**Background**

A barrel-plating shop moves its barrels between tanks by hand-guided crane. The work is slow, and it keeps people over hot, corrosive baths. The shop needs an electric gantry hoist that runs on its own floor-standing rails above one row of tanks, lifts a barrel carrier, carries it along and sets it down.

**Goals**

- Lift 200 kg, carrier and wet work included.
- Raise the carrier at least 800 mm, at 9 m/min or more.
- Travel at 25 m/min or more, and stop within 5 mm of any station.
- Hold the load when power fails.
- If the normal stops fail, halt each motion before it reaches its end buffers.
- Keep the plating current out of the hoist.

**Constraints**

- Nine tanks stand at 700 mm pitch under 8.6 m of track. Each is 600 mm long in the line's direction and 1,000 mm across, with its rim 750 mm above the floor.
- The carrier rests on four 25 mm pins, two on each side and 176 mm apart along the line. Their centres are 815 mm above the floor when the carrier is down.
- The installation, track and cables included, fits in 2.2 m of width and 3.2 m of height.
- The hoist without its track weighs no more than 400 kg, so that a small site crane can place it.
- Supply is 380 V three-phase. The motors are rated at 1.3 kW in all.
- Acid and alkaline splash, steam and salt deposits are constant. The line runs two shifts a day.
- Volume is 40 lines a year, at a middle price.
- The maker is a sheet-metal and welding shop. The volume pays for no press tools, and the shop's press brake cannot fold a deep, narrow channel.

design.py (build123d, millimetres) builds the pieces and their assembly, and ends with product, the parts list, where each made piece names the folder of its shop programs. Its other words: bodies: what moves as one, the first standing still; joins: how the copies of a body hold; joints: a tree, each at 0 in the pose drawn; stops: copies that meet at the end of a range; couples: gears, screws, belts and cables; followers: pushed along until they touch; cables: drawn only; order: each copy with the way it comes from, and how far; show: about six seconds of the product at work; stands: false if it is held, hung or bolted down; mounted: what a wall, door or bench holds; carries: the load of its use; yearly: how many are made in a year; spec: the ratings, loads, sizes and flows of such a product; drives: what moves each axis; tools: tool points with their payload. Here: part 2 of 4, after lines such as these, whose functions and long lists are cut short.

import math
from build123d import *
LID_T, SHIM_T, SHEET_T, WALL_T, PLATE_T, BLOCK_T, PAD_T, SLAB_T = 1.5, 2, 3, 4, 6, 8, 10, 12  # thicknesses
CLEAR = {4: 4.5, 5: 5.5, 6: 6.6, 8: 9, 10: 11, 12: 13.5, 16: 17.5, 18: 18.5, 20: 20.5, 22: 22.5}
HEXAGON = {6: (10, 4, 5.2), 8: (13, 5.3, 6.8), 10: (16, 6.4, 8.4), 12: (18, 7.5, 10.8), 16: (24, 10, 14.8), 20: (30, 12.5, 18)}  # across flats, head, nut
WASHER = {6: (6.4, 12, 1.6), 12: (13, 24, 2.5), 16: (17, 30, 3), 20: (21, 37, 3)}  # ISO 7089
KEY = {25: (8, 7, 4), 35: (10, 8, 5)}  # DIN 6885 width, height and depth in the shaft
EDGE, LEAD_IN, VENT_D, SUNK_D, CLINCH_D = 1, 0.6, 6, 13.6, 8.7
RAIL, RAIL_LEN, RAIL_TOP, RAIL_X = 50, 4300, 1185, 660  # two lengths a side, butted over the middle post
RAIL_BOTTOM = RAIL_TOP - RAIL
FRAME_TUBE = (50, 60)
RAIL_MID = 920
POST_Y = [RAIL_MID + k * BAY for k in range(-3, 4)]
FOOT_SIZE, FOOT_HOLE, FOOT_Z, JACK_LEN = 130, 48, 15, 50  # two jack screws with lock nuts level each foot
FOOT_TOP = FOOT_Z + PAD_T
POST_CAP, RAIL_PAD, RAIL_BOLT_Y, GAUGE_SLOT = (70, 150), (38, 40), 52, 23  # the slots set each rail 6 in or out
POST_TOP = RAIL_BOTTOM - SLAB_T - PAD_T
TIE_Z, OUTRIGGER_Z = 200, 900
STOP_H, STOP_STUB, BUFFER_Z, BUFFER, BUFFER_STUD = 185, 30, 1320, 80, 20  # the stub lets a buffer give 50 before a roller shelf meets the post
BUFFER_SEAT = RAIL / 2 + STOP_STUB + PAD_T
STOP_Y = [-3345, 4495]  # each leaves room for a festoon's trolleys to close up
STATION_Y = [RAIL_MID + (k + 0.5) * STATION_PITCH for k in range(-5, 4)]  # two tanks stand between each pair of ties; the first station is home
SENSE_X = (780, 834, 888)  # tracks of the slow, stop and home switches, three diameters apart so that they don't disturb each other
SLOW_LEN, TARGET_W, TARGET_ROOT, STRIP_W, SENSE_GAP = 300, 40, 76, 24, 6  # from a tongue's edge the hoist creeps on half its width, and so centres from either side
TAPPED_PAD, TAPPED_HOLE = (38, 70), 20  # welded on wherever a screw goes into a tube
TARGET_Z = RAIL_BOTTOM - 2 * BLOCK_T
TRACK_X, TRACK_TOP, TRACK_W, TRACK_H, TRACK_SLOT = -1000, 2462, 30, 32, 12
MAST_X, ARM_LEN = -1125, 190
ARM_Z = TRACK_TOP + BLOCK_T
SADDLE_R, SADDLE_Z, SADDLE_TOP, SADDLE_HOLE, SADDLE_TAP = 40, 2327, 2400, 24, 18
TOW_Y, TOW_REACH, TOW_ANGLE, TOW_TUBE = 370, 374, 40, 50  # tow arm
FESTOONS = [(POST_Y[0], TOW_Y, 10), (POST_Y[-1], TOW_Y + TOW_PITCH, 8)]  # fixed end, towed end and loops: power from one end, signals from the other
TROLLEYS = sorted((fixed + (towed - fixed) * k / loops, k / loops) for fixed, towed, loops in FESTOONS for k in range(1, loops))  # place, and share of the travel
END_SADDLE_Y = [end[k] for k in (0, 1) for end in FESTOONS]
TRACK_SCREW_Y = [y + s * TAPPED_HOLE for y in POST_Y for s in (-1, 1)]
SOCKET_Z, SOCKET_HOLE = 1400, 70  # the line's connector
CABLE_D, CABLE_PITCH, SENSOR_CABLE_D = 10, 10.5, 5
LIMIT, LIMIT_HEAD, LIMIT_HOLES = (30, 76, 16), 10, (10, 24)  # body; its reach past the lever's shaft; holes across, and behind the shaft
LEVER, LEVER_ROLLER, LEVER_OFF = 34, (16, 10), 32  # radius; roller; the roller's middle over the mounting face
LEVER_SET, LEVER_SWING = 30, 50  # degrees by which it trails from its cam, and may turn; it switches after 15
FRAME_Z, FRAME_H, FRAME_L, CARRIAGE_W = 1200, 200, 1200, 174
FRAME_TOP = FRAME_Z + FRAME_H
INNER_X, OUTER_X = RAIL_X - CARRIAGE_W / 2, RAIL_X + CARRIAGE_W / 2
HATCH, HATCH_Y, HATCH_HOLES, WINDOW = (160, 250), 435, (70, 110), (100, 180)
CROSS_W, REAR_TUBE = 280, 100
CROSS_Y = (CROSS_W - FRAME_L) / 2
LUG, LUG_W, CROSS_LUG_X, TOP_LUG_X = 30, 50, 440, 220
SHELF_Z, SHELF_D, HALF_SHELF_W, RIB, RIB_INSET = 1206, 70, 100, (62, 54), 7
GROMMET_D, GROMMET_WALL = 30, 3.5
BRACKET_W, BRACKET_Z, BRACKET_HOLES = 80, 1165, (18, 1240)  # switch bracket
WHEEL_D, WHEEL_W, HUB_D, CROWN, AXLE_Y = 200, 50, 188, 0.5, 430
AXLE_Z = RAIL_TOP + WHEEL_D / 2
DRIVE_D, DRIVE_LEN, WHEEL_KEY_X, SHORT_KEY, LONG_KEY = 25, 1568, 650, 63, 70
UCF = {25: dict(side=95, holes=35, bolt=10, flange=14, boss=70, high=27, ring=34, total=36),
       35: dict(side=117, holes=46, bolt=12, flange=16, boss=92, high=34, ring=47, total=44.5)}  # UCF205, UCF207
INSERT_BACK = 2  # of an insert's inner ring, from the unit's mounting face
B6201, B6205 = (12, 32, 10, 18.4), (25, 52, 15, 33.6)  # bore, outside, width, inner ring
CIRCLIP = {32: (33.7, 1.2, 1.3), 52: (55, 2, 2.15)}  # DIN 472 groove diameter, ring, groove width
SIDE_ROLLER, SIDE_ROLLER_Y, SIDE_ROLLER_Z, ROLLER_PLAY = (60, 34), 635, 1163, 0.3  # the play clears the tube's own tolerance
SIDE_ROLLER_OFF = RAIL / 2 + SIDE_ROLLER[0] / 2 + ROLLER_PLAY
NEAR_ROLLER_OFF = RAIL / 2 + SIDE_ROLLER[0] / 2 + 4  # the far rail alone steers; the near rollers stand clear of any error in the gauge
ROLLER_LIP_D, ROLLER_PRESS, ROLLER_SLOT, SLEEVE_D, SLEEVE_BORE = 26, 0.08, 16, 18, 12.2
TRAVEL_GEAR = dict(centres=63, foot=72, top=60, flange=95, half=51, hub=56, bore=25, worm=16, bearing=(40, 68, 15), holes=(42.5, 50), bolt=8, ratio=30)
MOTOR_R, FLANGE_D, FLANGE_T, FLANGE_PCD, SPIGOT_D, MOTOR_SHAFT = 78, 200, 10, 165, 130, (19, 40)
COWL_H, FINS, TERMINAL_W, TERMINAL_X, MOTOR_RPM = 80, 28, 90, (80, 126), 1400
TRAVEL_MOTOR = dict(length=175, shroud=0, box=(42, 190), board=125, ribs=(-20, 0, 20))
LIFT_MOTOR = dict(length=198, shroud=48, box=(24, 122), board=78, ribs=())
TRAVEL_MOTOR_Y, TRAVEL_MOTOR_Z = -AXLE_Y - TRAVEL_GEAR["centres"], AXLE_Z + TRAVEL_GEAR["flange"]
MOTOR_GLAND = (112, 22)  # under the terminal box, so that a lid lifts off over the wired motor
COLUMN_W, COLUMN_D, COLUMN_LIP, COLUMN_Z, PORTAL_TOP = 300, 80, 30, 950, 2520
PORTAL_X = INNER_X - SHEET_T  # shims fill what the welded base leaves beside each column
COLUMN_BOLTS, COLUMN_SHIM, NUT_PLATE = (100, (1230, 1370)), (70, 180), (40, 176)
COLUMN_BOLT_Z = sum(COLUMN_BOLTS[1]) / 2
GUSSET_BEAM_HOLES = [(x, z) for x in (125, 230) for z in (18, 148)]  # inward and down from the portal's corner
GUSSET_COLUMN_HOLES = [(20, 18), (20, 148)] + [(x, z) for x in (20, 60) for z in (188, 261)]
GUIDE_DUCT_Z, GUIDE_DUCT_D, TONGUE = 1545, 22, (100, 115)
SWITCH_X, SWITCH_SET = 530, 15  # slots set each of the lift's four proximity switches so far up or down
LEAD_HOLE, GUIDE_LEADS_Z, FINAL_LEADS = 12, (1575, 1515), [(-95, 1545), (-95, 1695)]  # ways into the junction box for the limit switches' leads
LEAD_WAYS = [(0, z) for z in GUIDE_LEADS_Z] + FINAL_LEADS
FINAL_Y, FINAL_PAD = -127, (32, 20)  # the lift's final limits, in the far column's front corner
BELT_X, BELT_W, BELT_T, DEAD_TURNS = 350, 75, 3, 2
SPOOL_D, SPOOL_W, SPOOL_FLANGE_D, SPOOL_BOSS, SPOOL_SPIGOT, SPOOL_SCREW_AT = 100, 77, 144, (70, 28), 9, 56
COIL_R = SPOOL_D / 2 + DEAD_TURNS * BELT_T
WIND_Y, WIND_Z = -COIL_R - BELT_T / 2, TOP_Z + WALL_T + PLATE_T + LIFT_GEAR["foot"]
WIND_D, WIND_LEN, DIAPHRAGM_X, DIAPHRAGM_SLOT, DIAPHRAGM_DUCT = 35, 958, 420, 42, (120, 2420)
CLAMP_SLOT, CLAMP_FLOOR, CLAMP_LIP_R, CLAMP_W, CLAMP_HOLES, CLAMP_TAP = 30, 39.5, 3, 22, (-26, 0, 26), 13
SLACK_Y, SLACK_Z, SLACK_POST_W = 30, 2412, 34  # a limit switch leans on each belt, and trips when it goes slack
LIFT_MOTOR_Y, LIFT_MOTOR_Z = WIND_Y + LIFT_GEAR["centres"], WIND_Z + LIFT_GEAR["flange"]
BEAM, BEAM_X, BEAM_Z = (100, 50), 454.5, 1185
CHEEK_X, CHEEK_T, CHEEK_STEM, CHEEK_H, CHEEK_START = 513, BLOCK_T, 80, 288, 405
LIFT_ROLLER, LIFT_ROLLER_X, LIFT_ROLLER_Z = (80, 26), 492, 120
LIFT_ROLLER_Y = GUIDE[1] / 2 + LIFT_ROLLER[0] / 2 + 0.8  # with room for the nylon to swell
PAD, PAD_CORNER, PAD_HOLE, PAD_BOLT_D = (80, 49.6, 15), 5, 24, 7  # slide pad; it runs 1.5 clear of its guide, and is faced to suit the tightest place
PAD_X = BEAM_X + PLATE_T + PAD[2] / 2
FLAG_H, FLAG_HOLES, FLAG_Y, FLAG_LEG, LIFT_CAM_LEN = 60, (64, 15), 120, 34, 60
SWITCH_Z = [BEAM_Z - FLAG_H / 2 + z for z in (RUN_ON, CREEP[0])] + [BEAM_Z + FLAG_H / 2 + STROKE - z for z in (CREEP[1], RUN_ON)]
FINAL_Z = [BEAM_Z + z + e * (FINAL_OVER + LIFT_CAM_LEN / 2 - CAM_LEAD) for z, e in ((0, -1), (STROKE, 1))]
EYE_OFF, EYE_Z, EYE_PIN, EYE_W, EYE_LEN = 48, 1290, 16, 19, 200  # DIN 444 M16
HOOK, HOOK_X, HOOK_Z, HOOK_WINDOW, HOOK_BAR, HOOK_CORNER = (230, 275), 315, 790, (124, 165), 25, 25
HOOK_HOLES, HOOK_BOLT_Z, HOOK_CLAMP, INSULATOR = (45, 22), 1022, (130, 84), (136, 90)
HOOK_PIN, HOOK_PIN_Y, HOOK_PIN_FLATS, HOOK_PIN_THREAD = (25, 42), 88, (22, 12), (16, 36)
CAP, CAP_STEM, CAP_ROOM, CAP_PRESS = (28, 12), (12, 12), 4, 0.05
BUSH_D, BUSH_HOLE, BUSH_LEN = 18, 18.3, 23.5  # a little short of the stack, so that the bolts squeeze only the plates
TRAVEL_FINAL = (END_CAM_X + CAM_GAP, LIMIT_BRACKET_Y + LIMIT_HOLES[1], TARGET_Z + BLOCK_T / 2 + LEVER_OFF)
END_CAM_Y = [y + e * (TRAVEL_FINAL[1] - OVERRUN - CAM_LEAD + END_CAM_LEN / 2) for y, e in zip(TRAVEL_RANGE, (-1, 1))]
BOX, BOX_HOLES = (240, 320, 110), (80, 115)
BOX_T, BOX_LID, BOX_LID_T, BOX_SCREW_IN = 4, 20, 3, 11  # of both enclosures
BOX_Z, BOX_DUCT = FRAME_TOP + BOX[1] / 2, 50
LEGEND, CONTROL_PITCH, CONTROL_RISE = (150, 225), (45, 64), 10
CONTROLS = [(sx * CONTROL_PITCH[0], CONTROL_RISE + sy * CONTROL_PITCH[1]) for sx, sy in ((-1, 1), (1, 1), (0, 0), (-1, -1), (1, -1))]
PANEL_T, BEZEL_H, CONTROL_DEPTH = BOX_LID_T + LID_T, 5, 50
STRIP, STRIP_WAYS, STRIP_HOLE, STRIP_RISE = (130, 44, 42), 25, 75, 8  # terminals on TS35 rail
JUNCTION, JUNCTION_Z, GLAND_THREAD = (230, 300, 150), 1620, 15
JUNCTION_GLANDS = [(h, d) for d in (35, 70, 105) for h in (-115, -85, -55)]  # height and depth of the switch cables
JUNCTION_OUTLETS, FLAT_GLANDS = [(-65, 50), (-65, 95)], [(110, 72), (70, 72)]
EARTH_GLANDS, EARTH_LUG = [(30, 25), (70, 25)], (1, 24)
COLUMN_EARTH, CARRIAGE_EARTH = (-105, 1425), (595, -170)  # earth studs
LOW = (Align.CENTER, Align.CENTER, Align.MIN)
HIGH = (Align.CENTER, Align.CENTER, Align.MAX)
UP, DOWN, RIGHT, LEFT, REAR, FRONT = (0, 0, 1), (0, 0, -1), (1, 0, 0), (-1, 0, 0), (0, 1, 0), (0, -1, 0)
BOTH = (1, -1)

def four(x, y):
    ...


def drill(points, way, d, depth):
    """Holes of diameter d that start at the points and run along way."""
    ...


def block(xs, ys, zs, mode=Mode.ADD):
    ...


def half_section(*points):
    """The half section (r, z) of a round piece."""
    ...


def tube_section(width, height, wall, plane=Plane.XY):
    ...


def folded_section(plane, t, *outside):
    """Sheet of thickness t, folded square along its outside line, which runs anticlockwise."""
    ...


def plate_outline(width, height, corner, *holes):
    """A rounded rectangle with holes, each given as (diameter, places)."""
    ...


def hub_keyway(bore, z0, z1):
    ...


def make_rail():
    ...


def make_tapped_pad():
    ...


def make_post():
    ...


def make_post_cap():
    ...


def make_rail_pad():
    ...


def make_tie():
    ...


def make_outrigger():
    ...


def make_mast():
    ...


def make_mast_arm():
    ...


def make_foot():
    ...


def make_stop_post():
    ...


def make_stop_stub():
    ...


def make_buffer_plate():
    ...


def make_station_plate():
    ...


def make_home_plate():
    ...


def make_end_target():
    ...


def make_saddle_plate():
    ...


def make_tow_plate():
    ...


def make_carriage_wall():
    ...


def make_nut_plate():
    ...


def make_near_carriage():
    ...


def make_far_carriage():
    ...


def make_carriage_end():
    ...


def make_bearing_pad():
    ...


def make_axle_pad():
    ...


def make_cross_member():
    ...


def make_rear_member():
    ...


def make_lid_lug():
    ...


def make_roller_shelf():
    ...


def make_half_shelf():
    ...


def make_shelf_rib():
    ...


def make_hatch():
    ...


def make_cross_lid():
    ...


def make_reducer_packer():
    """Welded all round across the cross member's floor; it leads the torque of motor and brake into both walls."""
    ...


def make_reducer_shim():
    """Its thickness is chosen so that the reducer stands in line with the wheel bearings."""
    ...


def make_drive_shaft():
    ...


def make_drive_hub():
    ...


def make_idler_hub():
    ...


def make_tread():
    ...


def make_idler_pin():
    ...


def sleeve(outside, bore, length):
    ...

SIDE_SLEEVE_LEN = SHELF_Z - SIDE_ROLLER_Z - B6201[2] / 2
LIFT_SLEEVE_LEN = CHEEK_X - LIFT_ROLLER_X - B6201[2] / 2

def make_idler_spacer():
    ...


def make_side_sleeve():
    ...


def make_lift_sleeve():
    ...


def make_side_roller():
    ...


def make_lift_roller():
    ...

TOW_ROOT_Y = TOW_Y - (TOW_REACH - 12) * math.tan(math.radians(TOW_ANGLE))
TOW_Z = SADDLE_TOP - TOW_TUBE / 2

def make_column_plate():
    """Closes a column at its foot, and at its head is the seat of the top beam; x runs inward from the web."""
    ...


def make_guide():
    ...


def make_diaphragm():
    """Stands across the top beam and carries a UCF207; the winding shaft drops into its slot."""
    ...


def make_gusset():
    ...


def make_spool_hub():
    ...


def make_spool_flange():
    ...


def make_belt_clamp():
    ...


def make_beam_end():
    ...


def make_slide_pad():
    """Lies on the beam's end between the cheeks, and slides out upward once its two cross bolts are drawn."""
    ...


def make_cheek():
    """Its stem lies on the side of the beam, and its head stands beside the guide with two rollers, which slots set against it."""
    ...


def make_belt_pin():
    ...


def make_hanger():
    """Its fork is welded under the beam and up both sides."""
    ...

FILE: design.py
def make_hook_frame():
    with BuildPart() as part:
        with BuildSketch() as outline:
            Rectangle(*HOOK, align=(Align.CENTER, Align.MIN))
            fillet(outline.vertices().group_by(Axis.Y)[0], 12)
            chamfer(outline.vertices().group_by(Axis.Y)[-1], HOOK_CORNER)
            with Locations((0, HOOK_BAR)):
                RectangleRounded(*HOOK_WINDOW, 10, align=(Align.CENTER, Align.MIN), mode=Mode.SUBTRACT)
            with Locations(*[(y, HOOK_BOLT_Z + z - HOOK_Z) for y, z in four(*HOOK_HOLES)]):
                Circle(CLEAR[12] / 2, mode=Mode.SUBTRACT)
            with Locations((HOOK_PIN_Y, HOOK_BAR), (-HOOK_PIN_Y, HOOK_BAR)):
                Circle(HOOK_PIN_THREAD[0] / 2 + 0.25, mode=Mode.SUBTRACT)
        extrude(amount=PAD_T)
    return part.part


def make_hook_insulator():
    """One lies on each face of a hanger, and keeps the plating current from the hoist."""
    with BuildPart() as part:
        extrude(plate_outline(*INSULATOR, 8, (BUSH_HOLE, four(*HOOK_HOLES))), PLATE_T)
    return part.part


def make_hook_clamp():
    """Spreads the four bolts' squeeze over the whole insulator: 9 MPa at 22 kN each."""
    with BuildPart() as part:
        extrude(plate_outline(*HOOK_CLAMP, 8, (CLEAR[12], four(*HOOK_HOLES))), BLOCK_T)
    return part.part


def make_insulating_bush():
    return sleeve(BUSH_D, SLEEVE_BORE, BUSH_LEN)


def make_hook_pin():
    (d, length), (thread, stud) = HOOK_PIN, HOOK_PIN_THREAD
    with BuildPart() as part:
        revolve(half_section((0, -stud), (thread / 2 - 1.5, -stud), (thread / 2, 1.5 - stud), (thread / 2, 0), (d / 2, 0), (d / 2, length), (0, length)), Axis.Z)
        drill([(0, 0, length)], DOWN, CAP_STEM[0], CAP_STEM[1] + CAP_ROOM)
        for s in BOTH:
            block((s * HOOK_PIN_FLATS[0] / 2, s * d), (-d, d), (0, HOOK_PIN_FLATS[1]), Mode.SUBTRACT)
    return part.part


def make_pin_cap():
    """The brass nose that leads a pin under the carrier's pick-up bracket; its stem is knurled."""
    (d, high), r, stem = CAP, (CAP_STEM[0] + CAP_PRESS) / 2, CAP_STEM[1]
    with BuildPart() as part:
        revolve(half_section((0, -stem), (r - EDGE, -stem), (r, EDGE - stem), (r, 0), (d / 2, 0), (d / 2, high / 3), (d / 4, high), (0, high)), Axis.Z)
    return part.part


# ---- Control panel: x across it, y up, z out from the column
def make_legend_plate():
    with BuildPart() as part:
        extrude(plate_outline(*LEGEND, 3, (CLEAR[22], CONTROLS)), LID_T)
    return part.part


# ---- Standard fasteners
def hexagon(flats, z0, z1, bore=0):
    """A hexagon with its corners turned off."""
    corner, ease = flats / math.sqrt(3), flats * 0.06
    with BuildPart() as part:
        with BuildSketch(Plane.XY.offset(z0)):
            RegularPolygon(corner, 6)
        extrude(amount=z1 - z0)
        r, out = flats / 2 - 0.05, corner + 0.1
        revolve(half_section((bore / 2, z0), (r, z0), (out, z0 + ease), (out, z1 - ease), (r, z1), (bore / 2, z1)), Axis.Z, mode=Mode.INTERSECT)
    return part.part


def shank(d, length):
    return [(d / 2, 0), (d / 2, 0.6 - length), (d / 2 - 0.6, -length), (0, -length)]


def key_socket(flats, top, depth):
    with BuildSketch(Plane.XY.offset(top)) as section:
        RegularPolygon(flats / math.sqrt(3), 6)
    extrude(section.sketch, -depth, mode=Mode.SUBTRACT)


def hex_bolt(d, length):
    head = hexagon(HEXAGON[d][0], 0, HEXAGON[d][1])
    with BuildPart() as part:
        add(head)
        revolve(half_section((0, 0), *shank(d, length)), Axis.Z)
    return part.part


def flange_bolt(d, length):
    flange, flats, high = {8: (18, 13, 8), 10: (22, 15, 9)}[d]
    head = hexagon(flats, 1, high)
    with BuildPart() as part:
        add(head)
        revolve(half_section((0, 3), (flats / 2 - 1, 3), (flange / 2, 1.2), (flange / 2, 0), *shank(d, length)), Axis.Z)
    return part.part


def cap_screw(d, length):
    head, key = {4: (7, 3), 5: (8.5, 4), 6: (10, 5), 12: (18, 10)}[d]
    with BuildPart() as part:
        revolve(half_section((0, d), (head / 2 - d / 11, d), (head / 2, 0.9 * d), (head / 2, 0), *shank(d, length)), Axis.Z)
        key_socket(key, d, 0.55 * d)
    return part.part


def button_screw(d, length):
    head, high, key = {4: (7.6, 2.2, 2.5), 5: (9.5, 2.75, 3), 6: (10.5, 3.3, 4)}[d]
    with BuildPart() as part:
        revolve(half_section((0, high), (0.24 * head, high), (0.41 * head, 0.62 * high), (head / 2, 0.15 * high), (head / 2, 0), *shank(d, length)), Axis.Z)
        key_socket(key, high, 0.6 * high)
    return part.part


def sunk_screw(length):
    with BuildPart() as part:
        revolve(half_section((0, 0), (6.72, 0), (3, -3.72), *shank(6, length)[1:]), Axis.Z)
        key_socket(4, 0, 2.5)
    return part.part


def set_screw(d, length):
    with BuildPart() as part:
        revolve(half_section((0, 0), *shank(d, length)), Axis.Z)
        key_socket(d / 2, 0, 0.39 * length)
    return part.part


def nut(d):
    return hexagon(HEXAGON[d][0], 0, HEXAGON[d][2], d)


def lock_nut(d):
    flats, _, high = HEXAGON[d]
    body = nut(d)
    with BuildPart() as part:
        add(body)
        revolve(half_section((d / 2, high), (0.47 * flats, high), (0.4 * flats, high + 0.3 * d), (d / 2, high + 0.3 * d)), Axis.Z)
    return part.part


def washer(d):
    return sleeve(WASHER[d][1], WASHER[d][0], WASHER[d][2])


def parallel_key(d, length):
    with BuildPart() as part:
        with BuildSketch():
            SlotOverall(length, KEY[d][0])
        extrude(amount=KEY[d][1])
    return part.part


def bore_circlip(bore):
    groove, t, _ = CIRCLIP[bore]
    with BuildPart() as part:
        Cylinder(groove / 2, t, align=LOW)
        Cylinder(0.43 * bore, t, align=LOW, mode=Mode.SUBTRACT)
        block((0, bore), (-0.12 * bore, 0.12 * bore), (0, t), Mode.SUBTRACT)
    return part.part


def e_clip():
    with BuildPart() as part:
        Cylinder(11.5, 1.3, align=LOW)
        Cylinder(6, 1.3, align=LOW, mode=Mode.SUBTRACT)
        block((0, 12), (-5.2, 5.2), (0, 1.3), Mode.SUBTRACT)
    return part.part


def inner_ring(size):
    return sleeve(size[3], size[0], size[2])


def outer_ring(size):
    return sleeve(size[1], size[3] + 0.1, size[2])


def clinch_nut():
    with BuildPart() as part:
        revolve(half_section((3, -0.9), (CLINCH_D / 2, -0.9), (CLINCH_D / 2, 0), (5.5, 0), (5.5, 4), (3, 4)), Axis.Z)
    return part.part


def eye_bolt():
    with BuildPart() as part:
        revolve(half_section((0, 0), *shank(16, EYE_LEN)), Axis.Z)
        Cylinder(16, EYE_W, rotation=(0, 90, 0))
        Cylinder(EYE_PIN / 2, EYE_W, rotation=(0, 90, 0), mode=Mode.SUBTRACT)
    return part.part


def buffer(size, stud, length):
    with BuildPart() as part:
        Cylinder(size / 2, size, align=LOW)
        fillet(part.edges().sort_by(Axis.Z)[-1], size / 8)
        Cylinder(stud / 2, length, align=HIGH)
    return part.part


def tube_plug(width, height):
    with BuildPart() as part:
        extrude(plate_outline(width, height, 2 * SHEET_T), 4)
        extrude(tube_section(width - 2 * SHEET_T, height - 2 * SHEET_T, SHEET_T / 2), -12)
    return part.part


# ---- Bought drive units inside
def bearing_housing(bore):
    """The cast housing of a four-bolt unit with the outer ring of its insert."""
    u = UCF[bore]
    ring, race, recess = u["ring"] / 2 + 0.05, u["ring"] / 2 + 6, u["boss"] / 2 - 8
    with BuildPart() as part:
        extrude(plate_outline(u["side"], u["side"], u["side"] / 2 - u["holes"], (u["bolt"] + 2, four(u["holes"], u["holes"]))), u["flange"])
        Cylinder(u["boss"] / 2, u["high"], align=LOW)
        fillet(part.edges().sort_by(Axis.Z)[-1], 3)
        with Locations(Plane((0, u["boss"] / 2 - 2, u["high"] - 7), z_dir=REAR)):
            Cylinder(3.5, 13, align=LOW)  # grease nipple
        revolve(half_section((0, 0), (ring, 0), (ring, 10), (race, 10), (race, 20), (ring, 20), (ring, u["high"] - 4), (recess, u["high"] - 4), (recess, u["high"]), (0, u["high"])), Axis.Z, mode=Mode.SUBTRACT)
    return part.part


def insert_screw_z(bore):
    return UCF[bore]["total"] - 4.5


def bearing_insert(bore):
    u = UCF[bore]
    r, ring = bore / 2, u["ring"] / 2
    with BuildPart() as part:
        revolve(half_section((r, INSERT_BACK), (ring, INSERT_BACK), (ring, 10.05), (ring + 5.95, 10.05), (ring + 5.95, 19.95), (ring, 19.95), (ring, u["total"]), (r, u["total"])), Axis.Z)
        drill([(0, ring, insert_screw_z(bore))], FRONT, 6, ring - r + 1)
    return part.part


def bearing_cap():
    u = UCF[DRIVE_D]
    r, low, top = u["boss"] / 2 - 8, u["high"] - 4, u["total"] + 6
    with BuildPart() as part:
        revolve(half_section((r - 1.5, low), (r, low), (r, top - 5), (r - 5, top), (0, top), (0, top - 1.5), (r - 5.6, top - 1.5), (r - 1.5, top - 5.6)), Axis.Z)
    return part.part


FLANGE_BOLTS = four(*[FLANGE_PCD / 2 / math.sqrt(2)] * 2)
GEAR_FLANGE_T = 16


def wheel_radius(g):
    return g["centres"] - g["worm"] + 4


def reducer_case(g):
    """The output axis is x; the worm stands at y = centres, under its motor flange."""
    worm, half, (hub, race, width) = g["centres"], g["half"], g["bearing"]
    with BuildPart() as part:
        block((-half, half), (3 - g["foot"], g["foot"] - 3), (-g["foot"], g["top"]))
        block((-34, 34), (0, worm + 34), (8 - g["foot"], g["top"]))
        fillet(part.edges().filter_by(Axis.Z), 5)
        for s in BOTH:  # cooling ribs
            for z in range(-45, 46, 18):
                block((s * 34, s * (half - 4)), (worm, worm + 28), (z - 2, z + 2))
        Cylinder(race / 2 + 12, 2 * g["hub"] - 3, rotation=(0, 90, 0))
        with Locations((0, worm, g["top"])):
            Cylinder(34, g["flange"] - g["top"], align=LOW)
        with Locations((0, worm, g["flange"])):
            Cylinder(FLANGE_D / 2, GEAR_FLANGE_T, align=HIGH)
            Cylinder(SPIGOT_D / 2, 4, align=HIGH, mode=Mode.SUBTRACT)
        Cylinder(wheel_radius(g) + 3, 44, rotation=(0, 90, 0), mode=Mode.SUBTRACT)
        Cylinder(race / 2, 2 * g["hub"], rotation=(0, 90, 0), mode=Mode.SUBTRACT)
        drill([(0, worm, g["flange"])], DOWN, 30.1, g["flange"] + 55)
        drill([(0, worm, 40)], DOWN, 2 * g["worm"] + 8, 80)
        drill([(x, worm + y, g["flange"]) for x, y in FLANGE_BOLTS], DOWN, 10, GEAR_FLANGE_T)
        drill([(x, y, -g["foot"]) for x, y in four(*g["holes"])], UP, g["bolt"], 2 * g["bolt"])
    return part.part


def reducer_bearing(g):
    hub, race, width = g["bearing"]
    return sleeve(race, hub + 0.1, width)


def reducer_seal(g):
    hub, race, _ = g["bearing"]
    with BuildPart() as part:
        lip, rim = hub / 2 - 0.7, race / 2 + 0.2  # as sold, before it is pressed in
        revolve(half_section((lip, 0), (lip + 3, 0), (lip + 4, 6), (rim - 2, 6), (rim - 2, 0), (rim, 0), (rim, 8), (lip + 2, 8), (lip, 2)), Axis.Z)
    return part.part


WORM_WHEEL_SHOULDER = 28


def worm_wheel(g):
    r, hub, rim, end, step = g["bore"] / 2, g["bearing"][0] / 2, wheel_radius(g), g["hub"], WORM_WHEEL_SHOULDER - 0.05
    right = [(r, end), (hub, end), (hub, step), (hub + 4, step), (hub + 4, 8), (rim - 12, 8), (rim - 12, 14), (rim, 14)]
    with BuildPart() as part:
        revolve(half_section(*right, *[(x, -z) for x, z in right[::-1]]), Axis.Z)
        Torus(g["centres"], g["worm"] + 0.4, mode=Mode.SUBTRACT)  # the throat, round the worm
        hub_keyway(g["bore"], -end, end)
    return part.part


def worm(g):
    top = g["flange"] - 4.5
    with BuildPart() as part:
        revolve(half_section((0, -54.95), (15, -54.95), (15, -39.95), (g["worm"], -39.95), (g["worm"], 39.95), (15, 39.95), (15, top), (0, top)), Axis.Z)
        drill([(0, 0, top)], DOWN, MOTOR_SHAFT[0], MOTOR_SHAFT[1] - 2)
        block((0, 12.3), (-3, 3), (top - MOTOR_SHAFT[1] + 2, top), Mode.SUBTRACT)
    return part.part


def motor_frame(m):
    """Flange, finned barrel and end shields; z = 0 is the flange's face."""
    end, rim = m["length"], FLANGE_D / 2
    with BuildPart() as part:
        revolve(half_section((11, -3.5), (SPIGOT_D / 2, -3.5), (SPIGOT_D / 2, 0), (rim, 0), (rim, FLANGE_T), (55, FLANGE_T), (55, 24), (68, 40), (68, end), (11, end), (11, end - 4),
                             (23.5, end - 4), (23.5, end - 18), (30, end - 18), (30, end - 8), (60, end - 8), (60, 42), (48, 26), (48, 10), (30, 10), (30, 20), (23.5, 20), (23.5, 6), (11, 6)), Axis.Z)
        with BuildSketch(Plane.XY.offset(45)):
            with PolarLocations(72.5, FINS, 180 / FINS):
                Rectangle(2 * MOTOR_R - 145, 3)
        extrude(amount=end - 52)
        with BuildSketch(Plane.XY.offset(end - 7)):
            with PolarLocations(72, 4, 45):
                Rectangle(9, 8)  # lugs for the cowl
        extrude(amount=14)
        if m["shroud"]:
            revolve(half_section((MOTOR_R - 3, end - m["shroud"]), (MOTOR_R + 0.5, end - m["shroud"]), (MOTOR_R + 0.5, end - 7), (MOTOR_R - 3, end - 7)), Axis.Z)
        block((62, TERMINAL_X[0]), (-26, 26), (50, 112))
        drill([(x, y, 0) for x, y in FLANGE_BOLTS], UP, 12, FLANGE_T)
    return part.part


def motor_stator(m):
    low, high = 60, m["length"] - 42
    with BuildPart() as part:
        revolve(half_section((35.3, low), (38, low), (40, low - 16), (53, low - 16), (55, low), (60, low), (60, high), (55, high), (53, high + 16), (40, high + 16), (38, high), (35.3, high)), Axis.Z)
    return part.part


def motor_rotor(m):
    end, r, nose = m["length"], MOTOR_SHAFT[0] / 2, -MOTOR_SHAFT[1]
    with BuildPart() as part:
        revolve(half_section((0, nose), (r, nose), (r, 0), (10, 0), (10, 20.05), (13, 20.05), (13, 60), (35, 60), (35, end - 42), (13, end - 42),
                             (13, end - 18.05), (10, end - 18.05), (10, end + 72), (0, end + 72)), Axis.Z)
        block((0, 12), (-3, 3), (nose + 3, -6))  # key
    return part.part


def motor_bearing():
    return sleeve(47, 20.1, 14)


def brake_disc():
    with BuildPart() as part:
        revolve(half_section((10, 0.05), (46, 0.05), (46, 7.95), (16, 7.95), (16, 20), (10, 20)), Axis.Z)
    return part.part


def brake_armature():
    with BuildPart() as part:
        with BuildSketch(Plane.XY.offset(8)):
            Circle(60)
            Circle(20, mode=Mode.SUBTRACT)
            with PolarLocations(53, 3):
                Circle(4.5, mode=Mode.SUBTRACT)
        extrude(amount=6)
    return part.part


def brake_coil():
    """The coil body stands 0.4 off the armature, on three setting bolts."""
    with BuildPart() as part:
        revolve(half_section((20, 14.4), (28, 14.4), (28, 17), (44, 17), (44, 14.4), (60, 14.4), (60, 34), (20, 34)), Axis.Z)
        with PolarLocations(53, 3):
            Cylinder(4.5, 37, align=LOW)
    return part.part


def motor_fan():
    with BuildPart() as part:
        revolve(half_section((10, 55), (68, 55), (68, 57), (16, 59), (16, 71), (10, 71)), Axis.Z)
        with BuildSketch(Plane.XY.offset(56)):
            with PolarLocations(46, 9):
                Rectangle(42, 2)
        extrude(amount=15)
    return part.part


def motor_cowl():
    with BuildPart() as part:
        with Locations((0, 0, -2)):
            Cylinder(MOTOR_R, COWL_H + 2, align=LOW)
        fillet(part.edges().sort_by(Axis.Z)[-1], 12)
        offset(amount=-1.4, openings=part.faces().sort_by(Axis.Z)[0])
        with BuildSketch(Plane.XY.offset(COWL_H)):
            for radius, count in ((27, 8), (51, 16)):
                with PolarLocations(radius, count):
                    Rectangle(19, 9)  # air inlets
        extrude(amount=-2, mode=Mode.SUBTRACT)
        for k in range(4):
            way = Vector(1, 0, 0).rotate(Axis.Z, 45 + 90 * k)
            with Locations(Plane(way * (MOTOR_R - 1) + Vector(0, 0, 4), z_dir=way)):
                Cylinder(4, 3.5, align=LOW)  # screw heads
    return part.part


def terminal_box(m):
    (near, far), (low, high), half = TERMINAL_X, m["box"], TERMINAL_W / 2
    with BuildPart() as part:
        block((near, far), (-half, half), (low, high))
        fillet(part.edges().filter_by(Axis.X), 8)
        fillet(part.faces().sort_by(Axis.X)[-1].edges(), 4)
        block((near + 3, far - 3), (3 - half, half - 3), (low + 8, high - 8), Mode.SUBTRACT)
        with BuildSketch(Plane.YZ.offset(near + 14)):
            with Locations((0, (low + high) / 2)):
                Rectangle(TERMINAL_W, high - low)
                RectangleRounded(TERMINAL_W - 2, high - low - 2, 7, mode=Mode.SUBTRACT)
        extrude(amount=1.5, mode=Mode.SUBTRACT)  # the lid's seam
        for y in m["ribs"]:
            block((far, far + 1.5), (y - 3, y + 3), (low + 14, high - 14))
        with Locations(*[Plane((far - 1, y, (low + high) / 2 + z), z_dir=RIGHT) for y, z in four(half - 11, (high - low) / 2 - 11)]):
            Cylinder(4, 3, align=LOW)  # lid screws
        drill([(*MOTOR_GLAND, low)], UP, 20, 8)
    return part.part


def motor_terminals(m):
    """Terminal board for the windings, the brake coil and the thermal protector."""
    near, z = TERMINAL_X[0] + 3, m["board"]
    with BuildPart() as part:
        block((near, near + 8), (-36, 0), (z - 36, z + 34))
        block((near, near + 34), (-36, -14), (z - 36, z + 8))
        with Locations(*[Plane((near, y, z + h), z_dir=RIGHT) for y in (-30, -18, -6) for h in (16, 28)]):
            Cylinder(2.5, 20, align=LOW)
    return part.part


def rating_plate():
    with BuildPart() as part:
        with BuildSketch():
            Circle(MOTOR_R + 1)
            Circle(MOTOR_R + 0.02, mode=Mode.SUBTRACT)
            Rectangle(46, 2 * MOTOR_R + 4, align=(Align.CENTER, Align.MAX), mode=Mode.INTERSECT)
        extrude(amount=58)
    return part.part


def belt_coil():
    """The belt's clamped end and its dead turns on the spool."""
    drum, wall = SPOOL_D / 2, CLAMP_SLOT / 2
    with BuildPart() as part:
        with BuildSketch():
            Circle(COIL_R)
            Circle(drum, mode=Mode.SUBTRACT)
            Polygon((-CLAMP_FLOOR, wall), (-drum, wall), (-drum, wall - BELT_T), (-CLAMP_FLOOR - BELT_T, wall - BELT_T), (-CLAMP_FLOOR - BELT_T, BELT_T - wall), (-CLAMP_FLOOR, BELT_T - wall), align=None)
        extrude(amount=BELT_W / 2, both=True)
        drill([(-CLAMP_FLOOR, 0, z) for z in CLAMP_HOLES], LEFT, CLEAR[6], BELT_T)
    return part.part


# ---- Bought electrical parts
def c_track():
    """One of the two lengths; its +y end meets the other."""
    middle = RAIL_MID - RAIL_LEN / 2
    with BuildPart() as part:
        half, slot = TRACK_W / 2, TRACK_SLOT / 2
        extrude(folded_section(Plane.XZ, LID_T, (slot, -TRACK_H), (half, -TRACK_H), (half, 0), (-half, 0), (-half, -TRACK_H), (-slot, -TRACK_H)), RAIL_LEN / 2, both=True)
        drill([(0, y - middle, 0) for y in TRACK_SCREW_Y if y < RAIL_MID], DOWN, CLEAR[6], LID_T)
    return part.part


def saddle():
    """The half drum that the flat cables lie over, and the bar that clamps them; z = 0 is its axis."""
    top = SADDLE_TOP - SADDLE_Z
    with BuildPart() as part:
        with BuildSketch(Plane.YZ):
            Circle(SADDLE_R)
            Circle(SADDLE_R - 3, mode=Mode.SUBTRACT)
            Rectangle(2 * SADDLE_R, SADDLE_R, align=(Align.CENTER, Align.MIN), mode=Mode.INTERSECT)
        extrude(amount=38, both=True)
        block((-38, 38), (-12, 12), (SADDLE_R - 4, top))
        block((-34, 34), (-12, 12), (SADDLE_R - 4, SADDLE_R + CABLE_D + 1), Mode.SUBTRACT)
        block((-34, 34), (-12, 12), (SADDLE_R - 5, SADDLE_R - 1.9))
    return part.part


def end_saddle():
    body = saddle()
    with BuildPart() as part:
        add(body)
        drill([(s * SADDLE_HOLE, 0, SADDLE_TOP - SADDLE_Z) for s in BOTH], DOWN, 6, SADDLE_TAP)
    return part.part


def trolley():
    wheel = TRACK_H / 2 - 2
    body, axle, web = saddle(), TRACK_TOP - TRACK_H + LID_T + wheel - SADDLE_Z, TRACK_SLOT / 2 - 0.2
    with BuildPart() as part:
        add(body)
        block((-web, web), (-38, 38), (SADDLE_TOP - SADDLE_Z - 2, axle + 8))
        with Locations(*[(x, y, axle) for x, y in four(web + 3, 24)]):
            Cylinder(wheel, 6, rotation=(0, 90, 0))
    return part.part


def line_socket():
    with BuildPart() as part:
        extrude(plate_outline(86, 110, 8), 48)
        extrude(plate_outline(24, 2 * SOCKET_HOLE + 20, 8, (CLEAR[6], [(0, SOCKET_HOLE), (0, -SOCKET_HOLE)])), 5)
        block((-35, 35), (25, 55), (22, 38), Mode.SUBTRACT)
    return part.part


def proximity_switch():
    """M18 x 1; it senses at z = 0."""
    with BuildPart() as part:
        revolve(half_section((0, 0), (9, 0), (9, 55), (7.5, 56), (7.5, 62), (4.5, 66), (0, 66)), Axis.Z)
    return part.part


def limit_switch():
    """z = 0 is its mounting face and the origin its lever's shaft; the lead leaves toward -y."""
    width, length, deep = LIMIT
    with BuildPart() as part:
        with BuildSketch():
            with Locations((0, LIMIT_HEAD)):
                RectangleRounded(width, length, 3, align=(Align.CENTER, Align.MAX))
        extrude(amount=deep)
        Cylinder(7, deep + 5.9, align=LOW)
        drill([(0, 0, deep + 6)], DOWN, 6.1, deep + 2)
        drill([(s * LIMIT_HOLES[0], -LIMIT_HOLES[1], 0) for s in BOTH], UP, CLEAR[4], deep)
    return part.part


def limit_lever():
    with BuildPart() as part:
        with BuildSketch(Plane.XY.offset(LEVER_OFF - LEVER_ROLLER[1] / 2)):
            with Locations((LEVER / 2, 0)):
                SlotCenterToCenter(LEVER, 10)
        extrude(amount=-5)
        with Locations((0, 0, 4.1)):
            Cylinder(3, 20, align=LOW)
        with Locations((LEVER, 0, LEVER_OFF)):
            Cylinder(LEVER_ROLLER[0] / 2, LEVER_ROLLER[1])
    return part.part


def gland(thread, bore, length):
    body = hexagon(thread + 4, 0, 5, bore)
    grip = hexagon(thread + 4, 8, 18, bore)
    with BuildPart() as part:
        add([body, grip])
        revolve(half_section((bore / 2, -length), (thread / 2, -length), (thread / 2, 18), (thread / 2 - 1, 22), (bore / 2, 22)), Axis.Z)
    return part.part


def grommet(grip, hole, wall=GROMMET_WALL):
    r, lip, bore = hole / 2, hole / 2 + 1.5, hole / 2 - wall
    with BuildPart() as part:
        revolve(half_section((bore, 2.5), (lip - 1, 2.5), (lip, 0), (r, 0), (r, -grip), (lip, -grip), (r, -grip - 3), (bore, -grip - 3)), Axis.Z)
    return part.part


def terminal_strip():
    length, width, high = STRIP
    with BuildPart() as part:
        extrude(plate_outline(2 * STRIP_HOLE + 16, 35, 1, (CLEAR[4], [(STRIP_HOLE, 0), (-STRIP_HOLE, 0)])), 1.5)
        Box(length, width, high - 12, align=LOW)
        with GridLocations(length / STRIP_WAYS, 0, STRIP_WAYS, 1):
            Box(length / STRIP_WAYS - 1, width - 16, high, align=LOW)
    return part.part


def earth_lug():
    t, reach = EARTH_LUG
    with BuildPart() as part:
        Cylinder(6, t, align=LOW)
        block((-2.5, 2.5), (-12, 0), (0, t))
        block((-2.5, 2.5), (-reach, -12), (0, 5))  # crimp barrel
        Cylinder(WASHER[6][0] / 2, t, align=LOW, mode=Mode.SUBTRACT)
    return part.part


def lid_screws(size):
    return four(size[0] / 2 - BOX_SCREW_IN, size[1] / 2 - BOX_SCREW_IN)


def enclosure(size):
    """The base of a sealed box, drilled for the column."""
    width, height, deep = size[0], size[1], size[2] - BOX_LID
    with BuildPart() as part:
        extrude(plate_outline(width, height, 8, (CLEAR[6], four(*BOX_HOLES))), BOX_T)
        extrude(tube_section(width, height, BOX_T), deep)
        with Locations(*lid_screws(size)):
            Cylinder(8, deep, align=LOW)
        with Locations((STRIP_HOLE, 0), (-STRIP_HOLE, 0)):
            Cylinder(6, STRIP_RISE + BOX_T, align=LOW)
        drill([(x, y, deep) for x, y in lid_screws(size)], DOWN, 5, 14)
        drill([(s * STRIP_HOLE, 0, STRIP_RISE + BOX_T) for s in BOTH], DOWN, 4, 9)
    return part.part


def enclosure_lid(size, *controls):
    with BuildPart() as part:  # its moulded-in gasket is left out
        extrude(plate_outline(*size[:2], 8), BOX_LID)
        fillet(part.faces().sort_by(Axis.Z)[-1].edges(), 4)
        extrude(plate_outline(size[0] - 42, size[1] - 2 * BOX_T, 4), BOX_LID - BOX_LID_T, mode=Mode.SUBTRACT)
        drill([(x, y, 0) for x, y in lid_screws(size)], UP, CLEAR[5], BOX_LID)
        for x, y in controls:
            drill([(x, y, 0)], UP, CLEAR[22], BOX_LID)  # IEC 60947 22 mm controls
    return part.part


def control_base():
    body = enclosure(BOX)
    with BuildPart() as part:
        add(body)
        drill([(0, -BOX[1] / 2, BOX_DUCT)], REAR, CLEAR[20], BOX_T)
    return part.part


def junction_base():
    body, (width, height, _) = enclosure(JUNCTION), JUNCTION
    with BuildPart() as part:
        add(body)
        drill([(0, GUIDE_DUCT_Z - JUNCTION_Z, 0)], UP, GUIDE_DUCT_D, BOX_T)
        drill([(-y, z - JUNCTION_Z, 0) for y, z in LEAD_WAYS], UP, LEAD_HOLE, BOX_T)
        drill([(-width / 2, y, z) for y, z in JUNCTION_GLANDS], RIGHT, 12, BOX_T)
        drill([(x, -height / 2, z) for x, z in EARTH_GLANDS], REAR, 12, BOX_T)
        drill([(x, -height / 2, z) for x, z in JUNCTION_OUTLETS], REAR, 20, BOX_T)
        for y, z in FLAT_GLANDS:  # flat-cable glands, drawn as one with the box
            block((-width / 2 - 14, -width / 2), (y - 14, y + 14), (z - 44, z + 44))
            block((-width / 2 - 14, BOX_T - width / 2), (y - 6, y + 6), (z - 33, z + 33), Mode.SUBTRACT)
    return part.part


def control(*head):
    """A 22 mm panel device with this head; z = 0 is the front of its bezel."""
    with BuildPart() as part:
        revolve(half_section((0, -CONTROL_DEPTH), (10, -CONTROL_DEPTH), (10, -22), (11, -21), (11, 0), *head), Axis.Z)
    return part.part


def pilot_lamp():
    return control((13, 0), (13, 8), (11, 12), (6, 14), (0, 14.5))


def stop_button():
    return control((13, 0), (13, 14), (20, 16), (20, 23), (16, 27), (8, 29), (0, 29.5))


def joystick():
    return control((21, 0), (21, 10), (18, 14), (18, 22), (13, 26), (13, 33), (8, 38), (3.5, 46), (3.5, 70), (8, 73), (10, 80), (8, 87), (4, 90), (0, 90))


def selector():
    body = control((13, 0), (13, 9), (0, 9))
    with BuildPart() as part:
        add(body)
        extrude(plate_outline(9, 25, 3), 22)
    return part.part


def contact_block():
    """The ring nut that holds a switch in the panel, with its contacts."""
    with BuildPart() as part:
        Cylinder(15, 10, align=LOW)
        with Locations((0, 0, 10)):
            Box(30, 36, 32, align=LOW)
        Cylinder(11, 42, align=LOW, mode=Mode.SUBTRACT)
    return part.part


# ---- Where things stand
def on(at, up=UP, along=None):
    return Plane(at, x_dir=along, z_dir=up).location


def times(way, length):
    return [w * length for w in way]


def limit(at, face, head, toward, trail, angle=LEVER_SET):
    """Where a limit switch and its lever stand, and the axis about which the lever gives way."""
    axis = Vector(toward).cross(Vector(trail))
    return on(at, face, Vector(head).cross(Vector(face))), on(at, face, Vector(toward).rotate(Axis((0, 0, 0), axis), angle)), axis


ACROSS = {1: RIGHT, -1: LEFT}
ALONG = {1: REAR, -1: FRONT}
POSTS = [(s * RAIL_X, y) for s in BOTH for y in POST_Y]
FEET = POSTS + [(MAST_X, y) for y in POST_Y]
JACKS = [(x + s * FOOT_HOLE, y - s * FOOT_HOLE) for x, y in FEET for s in BOTH]
RAIL_BOLTS = [(x, y + e * RAIL_BOLT_Y) for x, y in POSTS for e in (-1, 1)]
TARGET_Y = STATION_Y + END_CAM_Y
TARGET_SCREWS = [on((-RAIL_X, y + s * TAPPED_HOLE, TARGET_Z), DOWN) for y in TARGET_Y for s in BOTH]
STOPS = [(s * RAIL_X, y, e) for s in BOTH for y, e in zip(STOP_Y, BOTH)]
CORNERS = [(s, e) for s in BOTH for e in (-1, 1)]  # side, end
WALLS = [(s, w) for s in BOTH for w in BOTH]  # side, and which wall of its carriage: 1 is the outer
DRIVE_BEARINGS = [on((s * (RAIL_X + w * CARRIAGE_W / 2), -AXLE_Y, AXLE_Z), ACROSS[s * w], ALONG[s * w]) for s, w in WALLS]
DRIVE_INSERTS = [p * Rot(0, 0, 180 * (w > 0)) for p, (_, w) in zip(DRIVE_BEARINGS, WALLS)]  # the outer ones have their set screws opposite the keyway
WIND_BEARINGS = [on((s * (DIAPHRAGM_X + SLAB_T), WIND_Y, WIND_Z), ACROSS[s], ALONG[s]) for s in BOTH]
DRIVE_WHEELS = [on((s * RAIL_X, -AXLE_Y, AXLE_Z), ACROSS[s], UP) for s in BOTH]
IDLERS = [on((s * RAIL_X, AXLE_Y, AXLE_Z), ACROSS[s], UP) for s in BOTH]
SIDE_ROLLERS = [on((x, e * SIDE_ROLLER_Y, SIDE_ROLLER_Z)) for e in (-1, 1) for x in (RAIL_X - NEAR_ROLLER_OFF, SIDE_ROLLER_OFF - RAIL_X, -SIDE_ROLLER_OFF - RAIL_X)]
LIFT_ROLLERS = [on((s * LIFT_ROLLER_X, y, BEAM_Z + z), ACROSS[s], UP) for s in BOTH for y, z in four(LIFT_ROLLER_Y, LIFT_ROLLER_Z)]
ROLLERS = SIDE_ROLLERS + LIFT_ROLLERS
ROLLER_GRIP = [SIDE_SLEEVE_LEN + PLATE_T] * len(SIDE_ROLLERS) + [LIFT_SLEEVE_LEN + CHEEK_T] * len(LIFT_ROLLERS)
ROLLER_NUTS = [p * Pos(0, 0, B6201[2] / 2 + grip) for p, grip in zip(ROLLERS, ROLLER_GRIP)]
SPOOLS = [on((s * BELT_X, WIND_Y, WIND_Z), ACROSS[s], UP) for s in BOTH]
TRAVEL_BOX, LIFT_BOX = on((0, -AXLE_Y, AXLE_Z), UP, LEFT), on((0, WIND_Y, WIND_Z))
TRAVEL_SEAT, LIFT_SEAT = Pos(0, TRAVEL_MOTOR_Y, TRAVEL_MOTOR_Z), Pos(0, LIFT_MOTOR_Y, LIFT_MOTOR_Z)

TRAVEL_END, LIFT_END = TRAVEL_SEAT * Pos(0, 0, TRAVEL_MOTOR["length"]), LIFT_SEAT * Pos(0, 0, LIFT_MOTOR["length"])
CROSS_LUGS = [(x, CROSS_Y + y, y) for x, y in four(CROSS_LUG_X, CROSS_W / 2 - SHEET_T - LUG / 2)]
TOP_LUGS = four(TOP_LUG_X, COLUMN_W / 2 - WALL_T - LUG / 2)
GUSSET_BOLTS = [(s * (PORTAL_X - x), e, PORTAL_TOP - z) for s, e in CORNERS for x, z in GUSSET_BEAM_HOLES + GUSSET_COLUMN_HOLES]
COLUMN_FIXINGS = [(s, e * COLUMN_BOLTS[0], z) for s in BOTH for e in BOTH for z in COLUMN_BOLTS[1]]
PAD_BOLTS = [(s * PAD_X, BEAM_Z + e * PAD_HOLE) for s, e in CORNERS]
HATCH_SCREWS = [(s * RAIL_X + x, e * HATCH_Y + y) for s, e in CORNERS for x, y in four(*HATCH_HOLES)]
HOOK_BOLTS = [(s, y, HOOK_BOLT_Z + z) for s in BOTH for y, z in four(*HOOK_HOLES)]
HOOK_PINS = [on((s * HOOK_X, e * HOOK_PIN_Y, HOOK_Z + HOOK_BAR), ACROSS[-s], REAR) for s, e in CORNERS]
CONTROL_BOX, JUNCTION_BOX = on((PORTAL_X, 0, BOX_Z), RIGHT, REAR), on((-PORTAL_X, 0, JUNCTION_Z), LEFT, FRONT)
BOXES = [(CONTROL_BOX, BOX), (JUNCTION_BOX, JUNCTION)]
BOX_FIXINGS = [box * Pos(x, y) for box, _ in BOXES for x, y in four(*BOX_HOLES)]
EARTHS = [on((-PORTAL_X, *COLUMN_EARTH), LEFT, DOWN), on((-CARRIAGE_EARTH[0], CARRIAGE_EARTH[1], FRAME_TOP), UP, LEFT)]
PANEL = [CONTROL_BOX * Pos(x, y, BOX[2] + LID_T) for x, y in CONTROLS]
SWITCHES = [on((-SWITCH_X, FLAG_Y + SENSE_GAP, z), REAR) for z in SWITCH_Z] + [on((-x, 0, TARGET_Z + BLOCK_T + SENSE_GAP)) for x in SENSE_X]
SWITCH_WALLS = [(COLUMN_W / 2 - SHEET_T - FLAG_Y - SENSE_GAP, SHEET_T)] * 4 + [(BRACKET_Z - TARGET_Z - BLOCK_T - SENSE_GAP, WALL_T)] * 3  # distance behind the sensing face, and thickness
SLACK_ANGLE = math.degrees(math.acos((SLACK_Y - (BELT_T + LEVER_ROLLER[0]) / 2) / LEVER))  # as the taut belt holds the lever
LIMITS = [*[limit((-TRAVEL_FINAL[0], e * TRAVEL_FINAL[1], TRAVEL_FINAL[2]), DOWN, ALONG[e], RIGHT, ALONG[-e]) for e in (-1, 1)],
          *[limit((SHEET_T + PAD_T - PORTAL_X, FINAL_Y, z), RIGHT, way, REAR, way) for z, way in zip(FINAL_Z, (DOWN, UP))],
          *[limit((s * (BELT_X + LEVER_OFF), SLACK_Y, SLACK_Z), ACROSS[-s], FRONT, FRONT, DOWN, SLACK_ANGLE) for s in BOTH]]
LIMIT_NAMES = ["front limit", "rear limit", "low limit", "high limit", "near slack switch", "far slack switch"]
TOW_ROOT = (-PORTAL_X - PLATE_T, TOW_ROOT_Y, TOW_Z)
TOW_WAY = Vector(LEFT).rotate(Axis.Z, -TOW_ANGLE)
SOCKETS = [on((MAST_X, fixed + e * (FRAME_TUBE[1] / 2 + BLOCK_T), SOCKET_Z), ALONG[e], ACROSS[-e]) for (fixed, _, _), e in zip(FESTOONS, (-1, 1))]
FRAME_EARTHS = [p * Pos(0, -SOCKET_HOLE - 2 * TAPPED_HOLE) for p in SOCKETS]
TAPPED_PADS = [*[on((-RAIL_X, y, RAIL_BOTTOM), DOWN, RIGHT) for y in TARGET_Y], *[on((TRACK_X, y, ARM_Z), DOWN, RIGHT) for y in POST_Y],
               *[p * Pos(0, s * (SOCKET_HOLE + TAPPED_HOLE), -BLOCK_T) for p in SOCKETS for s in BOTH]]

if __name__ == "__main__":
    foot, post, mast, mast_arm, tie, outrigger, stop_post = make_foot(), make_post(), make_mast(), make_mast_arm(), make_tie(), make_outrigger(), make_stop_post()
    station_plate, end_target, saddle_plate, carriage_end = make_station_plate(), make_end_target(), make_saddle_plate(), make_carriage_end()
    bearing_pad, axle_pad, lid_lug, hatch = make_bearing_pad(), make_axle_pad(), make_lid_lug(), make_hatch()
    roller_shelf, half_shelf, shelf_rib = make_roller_shelf(), make_half_shelf(), make_shelf_rib()
    drive_hub, idler_hub, tread, idler_pin, idler_spacer = make_drive_hub(), make_idler_hub(), make_tread(), make_idler_pin(), make_idler_spacer()
    side_roller, lift_roller, side_sleeve, lift_sleeve = make_side_roller(), make_lift_roller(), make_side_sleeve(), make_lift_sleeve()
    column_plate, guide, diaphragm, gusset = make_column_plate(), make_guide(), make_diaphragm(), make_gusset()
    spool_hub, spool_flange, belt_clamp = make_spool_hub(), make_spool_flange(), make_belt_clamp()
    beam_end, slide_pad, cheek, belt_pin, hanger = make_beam_end(), make_slide_pad(), make_cheek(), make_belt_pin(), make_hanger()
    hook_frame, hook_insulator, bush, hook_pin, pin_cap = make_hook_frame(), make_hook_insulator(), make_insulating_bush(), make_hook_pin(), make_pin_cap()
    m8x20, m8_lock, m12_lock, m12_washer, m6x10, m16_washer = hex_bolt(8, 20), lock_nut(8), lock_nut(12), washer(12), button_screw(6, 10), washer(16)
    m6x8, m6_lock, m6_washer = button_screw(6, 8), lock_nut(6), washer(6)

    def each(places, piece):
        return [place * piece for place in places]

    assembly = Compound(children=[
        *each([Pos(x, y, FOOT_Z) for x, y in FEET], foot),  # Foot
        *each([Pos(x, y, JACK_LEN) for x, y in JACKS], hex_bolt(12, JACK_LEN)),  # Jack screw
        *each([Pos(x, y, FOOT_TOP) for x, y in JACKS], nut(12)),  # Jack nut
        *each([Pos(x, y, FOOT_TOP) for x, y in POSTS], post),  # Post
        *each([Pos(x, y, POST_TOP) for x, y in POSTS], make_post_cap()),  # Post cap
        *each([Pos(MAST_X, y, FOOT_TOP) for y in POST_Y], mast),  # Mast
        *each([on((FRAME_TUBE[0] / 2 - RAIL_X, y, TIE_Z), RIGHT, DOWN) for y in POST_Y], tie),  # Tie
        *each([on((MAST_X + FRAME_TUBE[0] / 2, y, z), RIGHT, DOWN) for z in (TIE_Z, OUTRIGGER_Z) for y in POST_Y], outrigger),  # Outrigger
        *each([on((MAST_X - FRAME_TUBE[0] / 2 - 10, y, ARM_Z + FRAME_TUBE[0] / 2), RIGHT, REAR) for y in POST_Y], mast_arm),  # Mast arm
        *each([on((s * RAIL_X, RAIL_MID, RAIL_TOP - RAIL / 2), ALONG[e], LEFT) for s, e in CORNERS], make_rail()),  # Rail
        *each([Pos(x, y, RAIL_BOTTOM - SLAB_T) for x, y in RAIL_BOLTS], make_rail_pad()),  # Rail pad
        *each([on((x, y, POST_TOP), DOWN) for x, y in RAIL_BOLTS], flange_bolt(10, 20)),  # Rail bolt
        *each(TAPPED_PADS, make_tapped_pad()),  # Tapped pad
        *each([on((x, y, RAIL_TOP), UP, ACROSS[e]) for x, y, e in STOPS], stop_post),  # Stop post
        *each([on((x, y + e * RAIL / 2, BUFFER_Z), ALONG[e], RIGHT) for x, y, e in STOPS], make_stop_stub()),  # Stop stub
        *each([on((x, y + e * (BUFFER_SEAT - PAD_T), BUFFER_Z), ALONG[e], RIGHT) for x, y, e in STOPS], make_buffer_plate()),  # Buffer plate
        *each([on((x, y + e * BUFFER_SEAT, BUFFER_Z), ALONG[e]) for x, y, e in STOPS], buffer(BUFFER, 12, BUFFER_STUD)),  # End buffer
        *each([Pos(x, y, RAIL_TOP + STOP_H) for x, y, _ in STOPS] + [on((x, RAIL_MID - e * RAIL_LEN, RAIL_TOP - RAIL / 2), ALONG[-e], RIGHT) for x, _, e in STOPS], tube_plug(RAIL, RAIL)),  # Rail plug
        on((-RAIL_X, STATION_Y[0], TARGET_Z), UP, LEFT) * make_home_plate(),  # Home plate-1
        *each([on((-RAIL_X, y, TARGET_Z), UP, LEFT) for y in STATION_Y[1:]], station_plate),  # Station plate
        *each([on((-RAIL_X, y, TARGET_Z), UP, LEFT) for y in END_CAM_Y], end_target),  # End target
        *each(TARGET_SCREWS, m6_washer),  # Target washer
        *each([p * Pos(0, 0, WASHER[6][2]) for p in TARGET_SCREWS], hex_bolt(6, 16)),  # Target screw
        *each([on((TRACK_X, RAIL_MID - e * RAIL_LEN / 2, TRACK_TOP), UP, ACROSS[e]) for e in BOTH], c_track()),  # Festoon track
        *each([on((TRACK_X, y, TRACK_TOP - LID_T), DOWN) for y in TRACK_SCREW_Y], m6x8),  # Track screw
        *each([Pos(TRACK_X, y, SADDLE_Z) for y, _ in TROLLEYS], trolley()),  # Trolley
        *each([on((TRACK_X, y, SADDLE_TOP), UP, LEFT) for y in END_SADDLE_Y[:2]], saddle_plate),  # Saddle plate
        Pos(TRACK_X, TOW_Y, SADDLE_TOP) * make_tow_plate(),  # Tow plate-1
        *each([Pos(TRACK_X, y, SADDLE_Z) for y in END_SADDLE_Y], end_saddle()),  # End saddle
        *each([Pos(TRACK_X + s * SADDLE_HOLE, y, SADDLE_TOP + PLATE_T) for y in END_SADDLE_Y for s in BOTH], hex_bolt(6, 20)),  # Saddle bolt
        *each(SOCKETS, line_socket()),  # Line socket
        *each([p * Pos(0, s * SOCKET_HOLE, 5) for p in SOCKETS for s in BOTH], button_screw(6, 12)),  # Socket screw
        *each([p * Pos(0, 0, EARTH_LUG[0]) for p in FRAME_EARTHS], m6x8),  # Frame earth screw

        Pos(RAIL_X, 0, FRAME_Z) * make_near_carriage(),  # Near carriage-1
        Pos(-RAIL_X, 0, FRAME_Z) * make_far_carriage(),  # Far carriage-1
        *each([on((s * (INNER_X + WALL_T / 2), 0, FRAME_Z), RIGHT, REAR) for s in BOTH], make_carriage_wall()),  # Carriage wall
        *each([on((s * (INNER_X + WALL_T), e * COLUMN_BOLTS[0], COLUMN_BOLT_Z), ACROSS[s], ALONG[s]) for s, e in CORNERS], make_nut_plate()),  # Nut plate
        *each([on((s * RAIL_X, e * (FRAME_L - PLATE_T) / 2, FRAME_Z), ALONG[-s], ACROSS[s]) for s, e in CORNERS], carriage_end),  # Carriage end
        *each([p * Pos(0, 0, -WALL_T - PAD_T) for p in DRIVE_BEARINGS], bearing_pad),  # Bearing pad
        *each([Pos(0, 2 * AXLE_Y) * p * Pos(0, 0, -WALL_T - PAD_T) for p in DRIVE_BEARINGS], axle_pad),  # Axle pad
        Pos(0, CROSS_Y, FRAME_Z) * make_cross_member(),  # Cross member-1
        on((-INNER_X, (FRAME_L - REAR_TUBE) / 2, FRAME_Z + REAR_TUBE / 2), RIGHT, REAR) * make_rear_member(),  # Rear member-1
        *each([on((x, y, FRAME_TOP - PLATE_T), UP, LEFT if side > 0 else RIGHT) for x, y, side in CROSS_LUGS] + [on((x, y, PORTAL_TOP - PLATE_T), UP, LEFT if y > 0 else RIGHT) for x, y in TOP_LUGS], lid_lug),  # Lid lug
        *each([Pos(-RAIL_X, e * SIDE_ROLLER_Y, SHELF_Z + PLATE_T / 2) for e in (-1, 1)], roller_shelf),  # Roller shelf
        *each([Pos(RAIL_X, e * SIDE_ROLLER_Y, SHELF_Z + PLATE_T / 2) for e in (-1, 1)], half_shelf),  # Half shelf
        *each([on((x, e * FRAME_L / 2, SHELF_Z + PLATE_T), ACROSS[e], ALONG[e]) for e in (-1, 1) for x in (INNER_X + RIB_INSET, INNER_X + HALF_SHELF_W - RIB_INSET, -INNER_X - RIB_INSET, RIB_INSET - OUTER_X)], shelf_rib),  # Shelf rib
        *each([Pos(s * RAIL_X, e * HATCH_Y, FRAME_TOP) for s, e in CORNERS], hatch),  # Hatch
        *each([on((x, y, FRAME_TOP - WALL_T), DOWN) for x, y in HATCH_SCREWS], clinch_nut()),  # Clinch nut
        *each([Pos(x, y, FRAME_TOP + LID_T) for x, y in HATCH_SCREWS], m6x10),  # Hatch screw
        Pos(0, CROSS_Y, FRAME_TOP) * make_cross_lid(),  # Cross lid-1
        *each([Pos(x, y, FRAME_TOP + LID_T) for x, y, _ in CROSS_LUGS] + [Pos(x, y, PORTAL_TOP + LID_T) for x, y in TOP_LUGS], m6x10),  # Lid screw

        Pos(0, CROSS_Y, FRAME_Z + SHEET_T) * make_reducer_packer(),  # Reducer packer-1
        Pos(0, -AXLE_Y, FRAME_Z + SHEET_T + BLOCK_T) * make_reducer_shim(),  # Reducer shim-1
        TRAVEL_BOX * reducer_case(TRAVEL_GEAR),  # Travel reducer case-1
        *each([TRAVEL_BOX * on((s * WORM_WHEEL_SHOULDER, 0, 0), ACROSS[s]) for s in BOTH], reducer_bearing(TRAVEL_GEAR)),  # Travel reducer bearing
        *each([TRAVEL_BOX * on((s * (TRAVEL_GEAR["hub"] - 10), 0, 0), ACROSS[s]) for s in BOTH], reducer_seal(TRAVEL_GEAR)),  # Travel reducer seal
        TRAVEL_BOX * on((0, 0, 0), RIGHT, UP) * worm_wheel(TRAVEL_GEAR),  # Travel worm wheel-1
        Pos(0, TRAVEL_MOTOR_Y, AXLE_Z) * worm(TRAVEL_GEAR),  # Travel worm-1
        TRAVEL_SEAT * motor_frame(TRAVEL_MOTOR),  # Travel motor frame-1
        TRAVEL_SEAT * motor_stator(TRAVEL_MOTOR),  # Travel stator-1
        TRAVEL_SEAT * motor_rotor(TRAVEL_MOTOR),  # Travel rotor-1
        *each([TRAVEL_SEAT * Pos(0, 0, 6), TRAVEL_END * Pos(0, 0, -18)], motor_bearing()),  # Travel motor bearing
        TRAVEL_END * brake_disc(),  # Travel brake disc-1
        TRAVEL_END * brake_armature(),  # Travel brake armature-1
        TRAVEL_END * brake_coil(),  # Travel brake coil-1
        TRAVEL_END * motor_fan(),  # Travel fan-1
        TRAVEL_END * motor_cowl(),  # Travel cowl-1
        TRAVEL_SEAT * terminal_box(TRAVEL_MOTOR),  # Travel terminal box-1
        TRAVEL_SEAT * motor_terminals(TRAVEL_MOTOR),  # Travel terminals-1
        *each([seat * Pos(x, y, FLANGE_T) for seat in (TRAVEL_SEAT, LIFT_SEAT) for x, y in FLANGE_BOLTS], hex_bolt(10, 25)),  # Motor bolt
        *each([on((x, y - AXLE_Y, FRAME_Z), DOWN) for x, y in four(*TRAVEL_GEAR["holes"])], flange_bolt(8, 25)),  # Travel reducer bolt
        Pos(0, -AXLE_Y, AXLE_Z) * make_drive_shaft(),  # Drive shaft-1
